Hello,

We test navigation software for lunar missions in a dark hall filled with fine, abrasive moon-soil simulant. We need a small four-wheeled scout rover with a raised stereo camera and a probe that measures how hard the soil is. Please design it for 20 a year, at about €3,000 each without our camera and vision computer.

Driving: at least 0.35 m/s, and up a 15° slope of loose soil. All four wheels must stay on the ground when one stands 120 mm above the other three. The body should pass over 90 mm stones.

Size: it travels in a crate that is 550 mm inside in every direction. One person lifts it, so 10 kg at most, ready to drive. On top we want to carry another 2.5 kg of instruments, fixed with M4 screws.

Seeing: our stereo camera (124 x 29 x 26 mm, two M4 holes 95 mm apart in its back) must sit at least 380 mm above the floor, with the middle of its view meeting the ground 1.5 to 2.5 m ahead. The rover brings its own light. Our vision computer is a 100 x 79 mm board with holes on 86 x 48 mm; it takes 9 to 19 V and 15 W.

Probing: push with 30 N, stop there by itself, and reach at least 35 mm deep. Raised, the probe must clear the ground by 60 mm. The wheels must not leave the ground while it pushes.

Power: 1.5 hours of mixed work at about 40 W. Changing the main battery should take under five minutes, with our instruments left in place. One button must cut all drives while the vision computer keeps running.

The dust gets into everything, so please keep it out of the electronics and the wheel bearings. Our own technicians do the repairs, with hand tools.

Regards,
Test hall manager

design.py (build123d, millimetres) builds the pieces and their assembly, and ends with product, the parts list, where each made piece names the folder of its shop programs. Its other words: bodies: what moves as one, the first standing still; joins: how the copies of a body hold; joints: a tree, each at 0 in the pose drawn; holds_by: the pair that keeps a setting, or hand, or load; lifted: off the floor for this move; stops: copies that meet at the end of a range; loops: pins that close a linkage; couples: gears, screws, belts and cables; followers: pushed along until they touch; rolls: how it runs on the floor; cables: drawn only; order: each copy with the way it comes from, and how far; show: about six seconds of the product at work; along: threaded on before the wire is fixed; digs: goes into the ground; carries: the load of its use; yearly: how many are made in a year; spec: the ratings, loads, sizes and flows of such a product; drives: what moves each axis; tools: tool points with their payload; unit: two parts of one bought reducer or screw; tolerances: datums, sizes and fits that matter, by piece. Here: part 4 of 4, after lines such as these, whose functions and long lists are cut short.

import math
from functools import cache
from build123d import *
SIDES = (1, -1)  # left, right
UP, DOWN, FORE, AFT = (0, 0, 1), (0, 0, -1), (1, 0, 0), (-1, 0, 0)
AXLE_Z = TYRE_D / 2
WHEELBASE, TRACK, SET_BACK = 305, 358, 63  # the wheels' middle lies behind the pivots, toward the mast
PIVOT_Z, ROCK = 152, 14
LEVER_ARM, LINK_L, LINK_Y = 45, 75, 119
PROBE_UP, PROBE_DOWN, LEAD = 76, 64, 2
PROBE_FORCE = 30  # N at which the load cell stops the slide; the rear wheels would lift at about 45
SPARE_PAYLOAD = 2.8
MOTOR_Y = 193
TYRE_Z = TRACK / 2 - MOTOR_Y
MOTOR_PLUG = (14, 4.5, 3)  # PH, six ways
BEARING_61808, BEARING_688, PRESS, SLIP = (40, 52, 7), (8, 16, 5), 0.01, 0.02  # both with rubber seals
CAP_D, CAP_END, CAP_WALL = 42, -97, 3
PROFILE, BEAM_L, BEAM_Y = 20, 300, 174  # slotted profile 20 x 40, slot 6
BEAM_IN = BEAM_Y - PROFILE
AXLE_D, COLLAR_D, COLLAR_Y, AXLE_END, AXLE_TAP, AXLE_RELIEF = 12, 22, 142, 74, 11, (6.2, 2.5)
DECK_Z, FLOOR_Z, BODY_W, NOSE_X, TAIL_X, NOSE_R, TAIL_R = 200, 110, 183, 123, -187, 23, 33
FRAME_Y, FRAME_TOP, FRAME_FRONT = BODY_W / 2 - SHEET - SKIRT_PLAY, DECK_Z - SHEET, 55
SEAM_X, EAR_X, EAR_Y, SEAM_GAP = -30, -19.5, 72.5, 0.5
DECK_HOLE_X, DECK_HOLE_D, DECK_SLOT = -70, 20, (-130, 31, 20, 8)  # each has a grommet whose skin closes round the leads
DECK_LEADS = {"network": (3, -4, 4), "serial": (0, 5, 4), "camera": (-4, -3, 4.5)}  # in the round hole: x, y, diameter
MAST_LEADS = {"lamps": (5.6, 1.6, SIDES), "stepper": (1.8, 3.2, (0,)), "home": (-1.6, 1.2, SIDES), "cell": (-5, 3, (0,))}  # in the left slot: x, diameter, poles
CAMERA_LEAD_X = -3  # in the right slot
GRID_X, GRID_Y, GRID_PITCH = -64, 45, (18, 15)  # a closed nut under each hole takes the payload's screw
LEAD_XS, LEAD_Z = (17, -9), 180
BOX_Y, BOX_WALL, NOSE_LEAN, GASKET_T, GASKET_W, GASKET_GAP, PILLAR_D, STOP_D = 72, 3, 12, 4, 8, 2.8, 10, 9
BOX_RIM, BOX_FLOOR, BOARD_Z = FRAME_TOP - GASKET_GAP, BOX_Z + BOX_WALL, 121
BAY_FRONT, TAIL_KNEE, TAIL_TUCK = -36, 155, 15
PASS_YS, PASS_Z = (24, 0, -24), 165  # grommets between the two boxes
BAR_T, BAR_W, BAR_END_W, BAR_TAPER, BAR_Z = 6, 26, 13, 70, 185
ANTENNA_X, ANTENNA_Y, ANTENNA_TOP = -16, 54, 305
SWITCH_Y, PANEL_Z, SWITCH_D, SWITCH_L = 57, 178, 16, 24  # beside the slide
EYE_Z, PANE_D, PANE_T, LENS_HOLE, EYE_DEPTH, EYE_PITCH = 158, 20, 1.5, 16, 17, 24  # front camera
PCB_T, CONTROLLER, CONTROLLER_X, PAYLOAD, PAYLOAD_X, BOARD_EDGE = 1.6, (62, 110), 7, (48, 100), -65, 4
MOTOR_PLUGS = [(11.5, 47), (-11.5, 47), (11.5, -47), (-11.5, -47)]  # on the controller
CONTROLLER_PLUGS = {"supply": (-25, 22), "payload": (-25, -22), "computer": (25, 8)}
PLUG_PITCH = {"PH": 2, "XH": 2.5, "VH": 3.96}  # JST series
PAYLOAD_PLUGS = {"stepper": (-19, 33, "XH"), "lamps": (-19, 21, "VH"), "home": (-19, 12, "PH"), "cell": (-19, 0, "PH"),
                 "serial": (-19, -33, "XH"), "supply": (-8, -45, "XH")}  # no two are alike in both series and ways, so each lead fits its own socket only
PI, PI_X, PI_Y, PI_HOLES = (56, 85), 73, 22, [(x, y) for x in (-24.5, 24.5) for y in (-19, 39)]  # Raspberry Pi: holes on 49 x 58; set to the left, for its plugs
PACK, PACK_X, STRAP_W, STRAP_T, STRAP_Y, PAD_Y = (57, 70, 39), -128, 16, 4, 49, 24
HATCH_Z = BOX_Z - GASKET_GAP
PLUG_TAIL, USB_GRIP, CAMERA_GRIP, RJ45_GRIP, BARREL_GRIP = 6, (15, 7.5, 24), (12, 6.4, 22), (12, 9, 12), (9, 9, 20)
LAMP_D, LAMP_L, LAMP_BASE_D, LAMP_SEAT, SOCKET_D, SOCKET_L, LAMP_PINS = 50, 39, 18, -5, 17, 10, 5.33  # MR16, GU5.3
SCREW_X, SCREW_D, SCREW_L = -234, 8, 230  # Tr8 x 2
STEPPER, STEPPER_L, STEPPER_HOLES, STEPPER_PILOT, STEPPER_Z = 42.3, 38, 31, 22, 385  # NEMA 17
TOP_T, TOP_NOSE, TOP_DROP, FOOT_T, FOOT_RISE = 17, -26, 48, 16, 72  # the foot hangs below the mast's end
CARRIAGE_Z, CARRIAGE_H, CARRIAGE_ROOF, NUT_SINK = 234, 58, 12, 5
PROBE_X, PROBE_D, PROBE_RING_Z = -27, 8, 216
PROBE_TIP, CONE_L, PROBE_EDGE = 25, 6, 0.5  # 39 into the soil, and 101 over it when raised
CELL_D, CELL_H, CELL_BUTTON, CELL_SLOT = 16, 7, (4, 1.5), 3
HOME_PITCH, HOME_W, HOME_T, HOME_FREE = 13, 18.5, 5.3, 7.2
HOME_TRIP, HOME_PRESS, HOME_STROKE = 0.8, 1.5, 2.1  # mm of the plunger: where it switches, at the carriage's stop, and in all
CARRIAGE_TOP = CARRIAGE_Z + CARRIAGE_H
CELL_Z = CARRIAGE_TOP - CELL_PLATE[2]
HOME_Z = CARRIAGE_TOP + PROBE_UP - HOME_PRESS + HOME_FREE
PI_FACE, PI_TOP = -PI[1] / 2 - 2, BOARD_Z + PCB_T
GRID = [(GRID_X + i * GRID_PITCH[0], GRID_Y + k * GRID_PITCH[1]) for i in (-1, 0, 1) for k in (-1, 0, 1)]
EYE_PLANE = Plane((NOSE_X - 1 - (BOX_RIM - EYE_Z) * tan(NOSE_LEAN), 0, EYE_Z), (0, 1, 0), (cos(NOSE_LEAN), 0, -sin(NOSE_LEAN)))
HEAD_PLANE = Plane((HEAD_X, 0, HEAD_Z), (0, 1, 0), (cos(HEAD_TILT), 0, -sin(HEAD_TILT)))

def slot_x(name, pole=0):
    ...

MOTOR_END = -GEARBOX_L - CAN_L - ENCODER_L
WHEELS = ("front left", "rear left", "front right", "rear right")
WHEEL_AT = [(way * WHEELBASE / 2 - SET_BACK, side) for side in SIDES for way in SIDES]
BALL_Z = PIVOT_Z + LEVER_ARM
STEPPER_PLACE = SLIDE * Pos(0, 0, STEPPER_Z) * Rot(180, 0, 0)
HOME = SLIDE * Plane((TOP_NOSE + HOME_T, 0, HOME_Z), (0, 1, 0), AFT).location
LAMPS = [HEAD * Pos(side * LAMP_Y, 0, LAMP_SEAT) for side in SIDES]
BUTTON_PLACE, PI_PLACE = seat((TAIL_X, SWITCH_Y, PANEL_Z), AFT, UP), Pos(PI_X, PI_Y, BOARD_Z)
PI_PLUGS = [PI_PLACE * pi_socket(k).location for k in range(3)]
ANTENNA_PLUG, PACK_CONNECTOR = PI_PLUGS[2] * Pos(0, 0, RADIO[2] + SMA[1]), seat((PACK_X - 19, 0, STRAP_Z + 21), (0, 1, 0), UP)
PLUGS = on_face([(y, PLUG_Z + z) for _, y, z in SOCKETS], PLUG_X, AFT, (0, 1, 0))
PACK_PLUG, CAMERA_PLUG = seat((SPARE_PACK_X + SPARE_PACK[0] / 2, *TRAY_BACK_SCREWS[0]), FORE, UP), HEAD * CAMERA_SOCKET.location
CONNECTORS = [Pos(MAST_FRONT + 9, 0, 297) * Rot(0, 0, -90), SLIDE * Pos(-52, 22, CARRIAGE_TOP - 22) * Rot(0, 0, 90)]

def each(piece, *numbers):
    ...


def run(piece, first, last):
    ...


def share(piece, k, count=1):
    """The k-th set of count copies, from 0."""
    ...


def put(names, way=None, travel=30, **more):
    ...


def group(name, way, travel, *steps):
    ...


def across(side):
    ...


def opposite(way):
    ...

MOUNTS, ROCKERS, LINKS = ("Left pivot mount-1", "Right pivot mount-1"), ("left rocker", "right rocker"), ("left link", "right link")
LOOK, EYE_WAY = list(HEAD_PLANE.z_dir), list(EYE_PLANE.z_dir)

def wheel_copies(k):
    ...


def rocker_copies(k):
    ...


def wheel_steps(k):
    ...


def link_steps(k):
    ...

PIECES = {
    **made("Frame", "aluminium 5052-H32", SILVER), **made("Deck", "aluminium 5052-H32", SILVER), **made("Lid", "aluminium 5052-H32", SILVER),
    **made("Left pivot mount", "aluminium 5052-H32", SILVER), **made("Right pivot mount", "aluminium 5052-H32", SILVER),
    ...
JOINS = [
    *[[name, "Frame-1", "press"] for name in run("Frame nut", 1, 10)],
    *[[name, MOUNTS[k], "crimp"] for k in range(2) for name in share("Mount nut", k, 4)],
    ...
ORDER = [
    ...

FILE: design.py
    put(run("Channel screw", 1, 2), UP, 20),
    *group("bar", UP, 20, put("Differential bar-1"), put("Bar bush-1", UP, 10)),
    put("Pin washer-1", UP, 8), put("Pin screw, thread lock-2", UP, 10),
    *link_steps(0), *link_steps(1),
    *group("battery", AFT, 130,
           put("Battery box-1"), put(run("Battery box insert", 1, 8), UP, 12), put(run("Battery box insert", 9, 14), DOWN, 12), put(run("Box grommet", 8, 10), AFT, 10),
           put("Payload board-1", UP, 90), put(run("Board screw", 5, 8), UP, 10),
           *group("strap", UP, 70, put("Pack strap-1"), put(run("Pack pad", 1, 2), DOWN, 6)), put(run("Strap screw", 1, 2), UP, 14),
           put("Power button-1", AFT, 35), put("Button nut-1", FORE, 32), put("Pack connector-1", UP, 40)),
    put(run("Floor screw", 5, 8), DOWN, 12),
    *group("lid", UP, 20,
           put("Lid-1"), put(run("Lid nut", 1, 6), DOWN, 6), put("Lid gasket-1", DOWN, 6),
           put(["Antenna-1", "Service socket-1"], UP, 20), put(each("Panel nut", 1, 2), DOWN, 18)),
    put(run("Lid screw", 1, 8), UP, 12),
    *group("deck", UP, 100,
           put("Deck-1"), put(run("Deck nut", 1, 4) + run("Payload nut", 1, len(GRID)), DOWN, 6), put("Deck gasket-1", DOWN, 15),
           put(["Left deck grommet-1", "Right deck grommet-1", "Round deck grommet-1"], UP, 10)),
    put(run("Deck screw", 1, 8), UP, 12), put(each("Side screw", 1, 2), across(1), 12), put(each("Side screw", 3, 4), across(-1), 12),
    put("Mast foot-1", UP, 20), put(run("Foot screw", 1, 4), UP, 60),
    *group("mast", AFT, 25,
           put("Mast-1"), put(run("Mast pin", 1, 2), AFT, 35), put(each("Mast nut", 1, 4, 7, 8, 11, 12), DOWN, 80), put(each("Mast nut", 2, 5, 9, 10), UP, 70), put(each("Mast nut", 3, 6), UP, 50)),
    put(each("Mast screw", 7, 8), FORE, 14),
    *group("neck", UP, 80, put("Neck-1"), put(run("Neck insert", 1, 2), LOOK, 12)),
    *[step for k in range(2) for step in (put(share("Mast washer", k, 3), across(SIDES[k]), 5), put(share("Mast screw", k, 3), across(SIDES[k]), 14))],
    put("Slide plate-1", AFT, 20),
    *group("slide", AFT, 30,
           put("Stepper bracket-1"),
           put(["Stepper caps-1", "Stepper stator-1", "Lead screw-1", "Lead nut-1"], UP, 250), put(run("Stepper screw, nylon patch", 1, 4), DOWN, 55),
           put(["Home switch-1", "Home switch plunger-1"], AFT, 10), put(run("Switch screw", 1, 2), AFT, 12),
           *group("carriage", DOWN, 150,
                  put("Carriage-1"), put(each("Linear bush", 1, 2), DOWN, 30), put(each("Linear bush", 3, 4), UP, 30),
                  put("Probe bush-1", UP, 35), put("Probe bush-2", DOWN, 15), *group("probe", UP, 305, put("Probe-1"), put("Probe circlip-1", UP, 8)),
                  put("Load cell-1", UP, 20), put("Cell plate-1", UP, 15), put(run("Cell screw", 1, 2), UP, 15)),
           put(run("Nut screw, nylon patch", 1, 4), DOWN, 70),
           put(run("Guide rod", 1, 2), DOWN, 160),
           *group("slide foot", DOWN, 200, put("Slide foot-1"), put(["Screw bearing outer ring-1", "Screw bearing inner ring-1"], UP, 15))),
    put(run("Slide screw", 1, 4), AFT, 16),
    *group("head", LOOK, 15,
           put("Head bar-1"), put("Socket insert-1", across(1), 8), put("Socket insert-2", across(-1), 8), put(run("Lamp socket", 1, 2), opposite(LOOK), 15),
           put("Socket screw-1", across(1), 10), put("Socket screw-2", across(-1), 10)),
    put(each("Head screw", 1, 2), LOOK, 15),
    put(["Stereo camera-1", "Stereo camera glass-1"], LOOK, 15), put(each("Head screw", 3, 4), opposite(LOOK), 14),
    *[put([f"Lamp-{n}", f"Lamp lens-{n}"], LOOK, 20) for n in (1, 2)],
    put("Computer pack-1", UP, 60), put(["Rear cable tie-1", "Front cable tie-1"], in_place="threaded"),
    *group("computer", UP, 20, put("Computer carrier-1"), put(["Vision computer-1", "Computer fan-1"], UP, 20), put(run("Computer screw", 1, 4), UP, 10)),
    put(each("Hood screw", 5, 6), UP, 15), put("Hood-1", UP, 50), put(run("Hood screw", 1, 4), UP, 45),
    put(["Serial plug-1", "USB plug-1", "Network plug-1", "Supply plug-1"], AFT, 18), put("Supply plug-2", FORE, 14), put("Camera plug-1", opposite(HEAD_PLANE.y_dir), 12),
    put("Wire connector-1", FORE, 15), put("Wire connector-2", AFT, 15),
    put(run("Slot cover", 1, 2), UP, 8),
    *[step for k in range(4) for step in wheel_steps(k)],
    *group("battery tray", DOWN, 50, put("Battery hatch-1"), put("Hatch gasket-1", UP, 20), put("Battery pack-1", UP, 20)), put(run("Hatch screw", 1, 2), DOWN, 16),
]


def lead(d, finish, *way):
    """A cable through points (x, y, z), with its heading after them where that is given; a name says which body the next points are on."""
    body, stops = "body", []
    for item in way:
        if isinstance(item, str):
            body = item
        else:
            stops.append((body, Vector(item[:3]), item[3:]))
    through = []
    for k, (body, point, heading) in enumerate(stops):
        before, after = point - stops[max(k - 1, 0)][1], stops[min(k + 1, len(stops) - 1)][1] - point
        heading = Vector(heading) if heading else before.normalized() * after.length + after.normalized() * before.length
        through.append([body, [round(v, 2) for v in point], [round(v, 3) for v in heading.normalized()]])
    return {"d": d, "finish": finish, "through": through}


def end(place, z, way=1, x=0, y=0):
    """A point of a placed part, with the heading of its z axis."""
    plane = Plane(place)
    return (*plane.from_local_coords((x, y, z)), *(plane.z_dir * way))


def on_controller(plug, way=UP):
    return (CONTROLLER_X + plug[0], plug[1], BOARD_Z + PCB_T, *way)


def on_payload(name, way=UP, pole=0):
    x, y, series = PAYLOAD_PLUGS[name]
    return (PAYLOAD_X + x, y + pole * PLUG_PITCH[series] / 2, BOARD_Z + PCB_T, *way)


def passage(k, way=FORE):
    """Through the grommets between the two boxes."""
    return [(x, PASS_YS[k], PASS_Z, *way) for x in (BAY_FRONT - 6, SEAM_X + 6)[::way[0]]]


def wheel_lead(k):
    """Out through the pivot mount, with slack below it; the rear one lies in the beam's upper slot."""
    (x, side), rear = WHEEL_AT[k], k % 2
    hole, slot = LEAD_XS[1 - rear], (BEAM_IN + PROFILE / 2, PIVOT_Z + PROFILE / 2 - 3.8)
    plug = on_controller(MOTOR_PLUGS[k])
    inside = [(plug[0], side * plug[1], *plug[2:]), (hole, 50, LEAD_Z - 17, *UP), (hole, BOX_Y - 5, LEAD_Z, 0, 1, 0), (hole, FRAME_Y + 2, LEAD_Z, 0, 1, 0)]
    if rear:
        outside = [(hole + 2, 107, LEAD_Z - 16, 0.1, 0, -1), (24, 109, 126), ROCKERS[k // 2], (44, 124, 109, 1, 0.8, 0), (63, 132, 128, 0.2, 0.1, 1), (62, 145, 160),
                   (42, slot[0] - 1, 170, -1, 0.2, -0.2),
                   (0, *slot, *AFT), (-55, *slot, *AFT), (-90, slot[0] - 2, 168), (-158, 146, 190), (-206, 127, 172), (x - 36, 94, 108), (x - 22, 65, 70)]
    else:
        outside = [(hole - 5, 107.5, LEAD_Z - 17, -0.25, 0, -1), (-19, 107, 126), ROCKERS[k // 2], (4, 100, 98), (x - 44, 76, 76), (x - 18, 66, 65)]
    way = [*inside, *outside, (x, MOTOR_Y + CAP_END - 8, AXLE_Z, 0, 1, 0), (x, MOTOR_Y + MOTOR_END - MOTOR_PLUG[2], AXLE_Z, 0, 1, 0)]
    return lead(4.5, BLACK_LEAD, *[p if isinstance(p, str) else tuple(v * side if i % 3 == 1 else v for i, v in enumerate(p)) for p in way])


def through_deck(name, way):
    x, y, _ = DECK_LEADS[name]
    return (DECK_HOLE_X + x, y, DECK_Z, *way)


def up_the_mast(plug, y, pole=0):
    """From the payload board through the deck's left slot to the mast's front."""
    dx = slot_x(plug, pole)
    start, x = on_payload(plug, pole=pole), DECK_SLOT[0] + dx
    return [start, (start[0] - 3, start[1], 148), (x + 4, DECK_SLOT[1], 180), (x, DECK_SLOT[1], DECK_Z, *UP), (x - 14, DECK_SLOT[1], 226 + dx),
            (-170 + dx, DECK_SLOT[1], 244 + dx / 2),
            (-179 + dx / 3, (y + DECK_SLOT[1]) / 2 + 3, 270)]


def backward(point):
    return (*point[:3], *opposite(point[3:]))


def lamp_leads(finish, pole):
    """One pole: up the mast and over the neck's crown to the left lamp, and along the head to the right one."""
    left, right = [end(place, -SOCKET_L, x=pole * LAMP_PINS / 2) for place in LAMPS]
    y, d = 18 + pole, MAST_LEADS["lamps"][1]
    crown = [(-211, 16 + pole, 430), (-202, 1 + 3 * pole, 444), (-182, 2 + 3 * pole, 449 + pole), (-171, 32, 452 + pole), (-186, 76, 448 + pole), (-184, 99 + 3 * pole, 439)]
    return [
        lead(d, GREEN_LEAD, *up_the_mast("lamps", y, pole), (-180, y, 315), (-181, y + 5, 355), (-190, 29 + pole, 388), (-205, 29.5 + pole, 410), *crown, left),
        lead(d, finish, backward(left), (-182, 92, 446 + pole), (-171, 50, 457 + 2 * pole), (-165, 0, 449 + pole), (-171, -42, 455 + 2 * pole),
             (-192 - 3 * pole, -82, 440 + pole), right),
    ]


BLACK_LEAD, RED_LEAD, GREEN_LEAD = "black rubber", "#c02028 rubber", "#2aa08a rubber"
PACK_TOP, XT60_X, XT60_POLE = HATCH_Z + PACK[2], PACK_CONNECTOR.position.X, 3.6
BUTTON_TAGS = [end(BUTTON_PLACE, -SWITCH_L - 5, -1, x) for x in (3, -3)]
SPLIT = (BAY_FRONT - 22, PASS_YS[0], PASS_Z)
CELL_LEAD = (SCREW_X + PROBE_X - CELL_D / 2, 0, CELL_Z - (CELL_H - CELL_BUTTON[1]) / 2)

CABLES = [
    *[wheel_lead(k) for k in range(4)],
    # The leads on both sides of the pack's connector have the slack to bring it out through the hatch
    *[lead(2.2, finish, (XT60_X + 2 * pole, 24, PACK_TOP, *UP), (XT60_X + 2 * pole, 12, PACK_TOP + 9, 0, -1, 0), (XT60_X + 2 * pole, -46, PACK_TOP + 4, 0, -1, 0),
           (XT60_X + 2 * pole, -57, PACK_TOP + 14, *UP), end(PACK_CONNECTOR, -16, x=pole * XT60_POLE)) for finish, pole in ((RED_LEAD, 1), (BLACK_LEAD, -1))],
    lead(2.2, RED_LEAD, end(PACK_CONNECTOR, 16, x=XT60_POLE), (-150, 42, 152, *DOWN), (-148, 53, 141, 0, 1, 0), (-144, 63, 153, *UP), backward(BUTTON_TAGS[1])),
    lead(2.2, RED_LEAD, BUTTON_TAGS[0], (-105, 52, 176), (*SPLIT, *FORE)),
    lead(2.2, BLACK_LEAD, end(PACK_CONNECTOR, 16, x=-XT60_POLE), (PACK_X, 44, 165, *FORE), (-95, 44, 166), (*SPLIT, *FORE)),
    lead(4.5, BLACK_LEAD, (*SPLIT, *FORE), *passage(0), (-9.5, PASS_YS[0], 150.5, *DOWN), on_controller(CONTROLLER_PLUGS["supply"], DOWN)),  # both cores in one sheath
    lead(4, BLACK_LEAD, on_controller(CONTROLLER_PLUGS["payload"]), (-10, PASS_YS[2], 151, *UP), *passage(2, AFT), (-62, -27, 154), on_payload("supply", DOWN)),
    lead(3, BLACK_LEAD, on_controller(CONTROLLER_PLUGS["computer"]), (40, 29, 150), (PI_X - 24.5, PI_Y + 29, PI_TOP + 8.5, *DOWN)),
    lead(0.4, "white plastic", (PI_X + 16, PI_Y - 3, PI_TOP + 5.5, *UP), end(EYE_PLANE.location, -EYE_DEPTH - PCB_T, y=-9)),
    lead(1.8, BLACK_LEAD, (ANTENNA_X, ANTENNA_Y, DECK_Z - 12, *DOWN), (-14, 42, 172), (28, 10, 158), (68, -28, 160), (87, -56, 156), end(ANTENNA_PLUG * Rot(-90, 0, 0), 10, -1, y=-5)),
    lead(3.5, BLACK_LEAD, (ANTENNA_X, -ANTENNA_Y, DECK_Z - 14, *DOWN), (-16, -48, 165), (4, -35, 146), (40, -32, 150), (66, -50, 158), (PI_X, -65, 140, *DOWN),
         end(PI_PLUGS[1], USB_GRIP[2] + PLUG_TAIL, -1)),
    lead(DECK_LEADS["network"][2], "#4a9be0 rubber", end(PLUGS[2], RJ45_GRIP[2] + PLUG_TAIL), (-51, -13, 219), through_deck("network", DOWN), (DECK_HOLE_X + 4, -3, 184), *passage(1),
         (20, -10, 168), (44, -36, 169), (PI_X - 18, -55.5, 145, *DOWN), end(PI_PLUGS[0], RJ45_GRIP[2] + PLUG_TAIL, -1)),
    lead(DECK_LEADS["serial"][2], BLACK_LEAD, end(PLUGS[0], USB_GRIP[2] + PLUG_TAIL), (-54, 12, 218), through_deck("serial", DOWN), (-76, -8, 165), on_payload("serial", DOWN)),
    lead(3.5, BLACK_LEAD, end(PACK_PLUG, BARREL_GRIP[2] + PLUG_TAIL), end(PLUGS[3], BARREL_GRIP[2] + PLUG_TAIL, -1)),
    lead(DECK_LEADS["camera"][2], BLACK_LEAD, end(CAMERA_PLUG, CAMERA_GRIP[2] + PLUG_TAIL), (-152, -35, 355), (-138, -33, 310), (-129, -31, 258),
         (DECK_SLOT[0] + CAMERA_LEAD_X, -DECK_SLOT[1], DECK_Z, *DOWN), (-104, -17, 170),
         through_deck("camera", UP), (-54, -12, 224), (-27, -38, 214), (-56, -73, 204), (-90, -44, 208), (-68, -12, 229), end(PLUGS[1], USB_GRIP[2] + PLUG_TAIL, -1)),
    lead(MAST_LEADS["stepper"][1], BLACK_LEAD, *up_the_mast("stepper", 12), (-178, 13, 318), (-182, 16, 365), (-188, 34, 408), (-214, 46, 424),
         end(STEPPER_PLACE * Rot(90, 0, 0), STEPPER / 2 + 4, -1, y=5 - STEPPER_L)),
    *lamp_leads(RED_LEAD, 1), *lamp_leads(BLACK_LEAD, -1),
    *[lead(MAST_LEADS["home"][1], BLACK_LEAD, *up_the_mast("home", 7, way), (-179, 8 + way, 318), (-182, 10 + way, 360), (-188, 29 + way, 386),
           (-222, 37, 380 + way), (-256, 34, 382 + way), (-268, 14 + 3 * way, 383 + way),
           (HOME.position.X - 7, 4 * way, HOME_Z + 9.6, *FORE), (HOME.position.X - HOME_T / 2, 4 * way, HOME_Z + 5.4, *DOWN)) for way in SIDES],
    lead(MAST_LEADS["cell"][1], BLACK_LEAD, *up_the_mast("cell", 0), end(CONNECTORS[0], -7), end(CONNECTORS[0], 7), (-172, 26, 322), (-186, 72, 322), (-226, 88, 306), "carriage",
         (-272, 48, CARRIAGE_TOP + 2), end(CONNECTORS[1], 7, -1), end(CONNECTORS[1], -7, -1)),
    lead(1.4, "#c06a30 rubber", "carriage", end(CONNECTORS[1], -7, -1), (-298, 16, CARRIAGE_TOP - 42), (-304, 6, CARRIAGE_TOP - 30), (CELL_LEAD[0] - 9, *CELL_LEAD[1:], *FORE), (*CELL_LEAD, *FORE)),
]

product = {
    "name": "Lunar scout rover with soil probe",
    "yearly": 20,
    "pieces": PIECES,
    "bodies": {
        "body": ["Frame-1"],
        **{name: rocker_copies(k) for k, name in enumerate(ROCKERS)},
        **{f"{name} wheel": wheel_copies(k) for k, name in enumerate(WHEELS)},
        **{name: [f"Link-{k + 1}"] for k, name in enumerate(LINKS)},
        "bar": ["Differential bar-1", "Bar bush-1", *each("Link ball", 3, 4), *run("Link washer", 1, 2), *run("Link screw, thread lock", 1, 2)],
        "lead screw": ["Lead screw-1", "Screw bearing inner ring-1"],
        "carriage": ["Carriage-1", "Lead nut-1", "Cell plate-1", "Load cell-1", "Probe circlip-1", "Probe-1", "Wire connector-2", *run("Linear bush", 1, 4), *run("Probe bush", 1, 2),
                     *run("Nut screw, nylon patch", 1, 4), *run("Cell screw", 1, 2)],
        "plunger": ["Home switch plunger-1"],
    },
    "joins": JOINS,
    "joints": [
        *[{"name": name, "type": "hinge", "on": "body", "moves": name, "at": [0, side * COLLAR_Y, PIVOT_Z], "axis": [0, 1, 0], "range": [-ROCK, ROCK],
           "holds_by": "load", "lifted": True} for name, side in zip(ROCKERS, SIDES)],
        {"name": "differential", "type": "hinge", "on": "body", "moves": "bar", "at": [LINK_L, 0, BAR_Z], "axis": list(UP)},
        *[{"name": LINKS[k], "type": "ball", "on": ROCKERS[k], "moves": LINKS[k], "at": [0, side * LINK_Y, BALL_Z], "axis": list(FORE)} for k, side in enumerate(SIDES)],
        *[{"name": f"{name} wheel", "type": "hinge", "on": ROCKERS[k // 2], "moves": f"{name} wheel", "at": [x, side * TRACK / 2, AXLE_Z], "axis": [0, 1, 0]}
          for k, (name, (x, side)) in enumerate(zip(WHEELS, WHEEL_AT))],
        {"name": "probe", "type": "slide", "on": "body", "moves": "carriage", "at": [SCREW_X, 0, CARRIAGE_Z], "axis": list(UP), "range": [-PROBE_DOWN, PROBE_UP]},
        {"name": "lead screw", "type": "hinge", "on": "body", "moves": "lead screw", "at": [SCREW_X, 0, STEPPER_Z], "axis": list(UP)},
        {"name": "home plunger", "type": "slide", "on": "body", "moves": "plunger", "at": [SCREW_X + TOP_NOSE + HOME_T / 2, 0, HOME_Z - HOME_FREE], "axis": list(UP),
         "range": [0, HOME_STROKE]},
    ],
    "loops": [{"between": [LINKS[k], "bar"], "type": "ball", "at": [LINK_L, side * LINK_Y, BALL_Z], "axis": list(UP)} for k, side in enumerate(SIDES)],
    "stops": [
        {"joint": "left rocker", "at": ROCK, "between": ["Differential bar-1", "Rocker stop-1"]},
        {"joint": "left rocker", "at": -ROCK, "between": ["Differential bar-1", "Rocker stop-2"]},
        {"joint": "probe", "at": PROBE_UP, "between": ["Carriage-1", "Stepper bracket-1"]},
        {"joint": "probe", "at": -PROBE_DOWN, "between": ["Carriage-1", "Slide foot-1"]},
    ],
    "couples": [{"follows": "lead screw", "drive": "probe", "ratio": -360 / LEAD, "between": ["Lead screw-1", "Lead nut-1"], "unit": True}],
    "followers": [{"joint": "home plunger", "between": ["Home switch plunger-1", "Cell plate-1"], "toward": -1}],
    "drives": [
        *[{"joint": f"{name} wheel", "by": [f"Wheel gearbox-{k + 1}", f"Wheel shaft-{k + 1}"], "rated": 1, "peak": 1.4, "speed": 360} for k, name in enumerate(WHEELS)],
        # The load cell stops the slide at the rated force. The peak is where the running stepper stalls at 0.25 A; from rest it gives 95 N at most, which a hand bears
        {"joint": "probe", "by": ["Stepper caps-1", "Lead screw-1"], "rated": PROBE_FORCE, "peak": 2 * PROBE_FORCE, "speed": 10},
    ],
    "tools": [{"on": "Probe-1", "at": [SCREW_X + PROBE_X, 0, PROBE_TIP], "payload_kg": 0},  # it pushes, and lifts nothing
              {"on": "Deck-1", "at": [GRID_X, GRID_Y, DECK_Z], "payload_kg": SPARE_PAYLOAD}],
    "rolls": {"along": list(FORE), "wheels": [[f"{name} wheel", f"Tyre-{k + 1}"] for k, name in enumerate(WHEELS)]},
    "digs": ["Probe-1"],
    "carries": [{"on": ["Deck-1"], "newtons": round(9.81 * SPARE_PAYLOAD)}],
    # 11.1 V, 8 A: battery pack, XT60 connector, power button, 7 A fuse on the controller; the button cuts all drives. The pack is swapped, and charged outside the rover.
    # 5 V, 3 A: the controller's step-down converter, for the Raspberry Pi (four-core lead, with the serial line). 3.3 V, 0.3 A: its regulator, for logic and encoders.
    # Wheel motors: one DRV8871 each, limited to 1.5 A (1.4 N m), so that four stalled wheels stay under the pack's 8 A;
    # encoders on timer inputs; one six-core lead for each drive. With the power off, a changeover relay shorts each motor's winding.
    # 11.1 V, 2 A to the payload board: stepper on its A4988 (set to 0.25 A, off at rest, four cores), lamps on its MOSFET (0.8 A, green pair, then red and black),
    # home switch on an input (black pair), load cell on its amplifier (four cores), whose signal also feeds a comparator
    # that blocks the A4988's downward steps; the board takes orders by the serial lead, whose USB plug holds the converter.
    # 11.1 V, 1.5 A: computer pack to the vision computer and its fan; stereo camera by USB 3; network lead to the Raspberry Pi,
    # which has the front camera (ribbon), the service socket (USB) and the radio (USB), and the radio the antenna (coaxial lead).
    # The software must stop the probe at its rated force, let the wheels run only while the home switch is pressed, stop them when orders time out, and call for a fresh pack at 10.5 V.
    "cables": CABLES,
    "order": ORDER,  # the leads are threaded and plugged in before the lid and deck go on
    "show": [
        {"light": True, "seconds": 0.3},
        {"move": {"probe": PROBE_UP}, "seconds": 0.7},
        {"move": {"roll": 400}, "seconds": 1.6},
        {"move": {"left rocker": 10}, "seconds": 0.5},
        {"move": {"left rocker": -10}, "seconds": 0.8},
        {"move": {"left rocker": 0}, "seconds": 0.5},
        {"move": {"probe": -PROBE_TIP}, "seconds": 1.2},
        {"move": {"probe": 0}, "seconds": 0.7},
    ],
    # An estimate: about 6.5 kg of base, and 2.2 kg of mast, slide and electronics
    "spec": {"size": [445, 448, 450], "grams": 8700, "volts": 11.1, "watts": 40, "run_hours": 1.5,
             "loads": [{"on": "Probe-1", "newtons": PROBE_FORCE, "way": list(UP), "at": [SCREW_X + PROBE_X, 0, PROBE_TIP]}]},
    "tolerances": {  # the wheel bearings' seats, which come to K7 in the turning hub and g6 on the housing
        "Hub": {"features": [{"at": [(BEARING_61808[1] - PRESS) / 2, 0, TYRE_Z], "size": "JS7"}]},
        "Motor housing": {"features": [{"at": [(BEARING_61808[0] - SLIP) / 2, 0, TYRE_Z], "size": "js6"}]},
    },
}
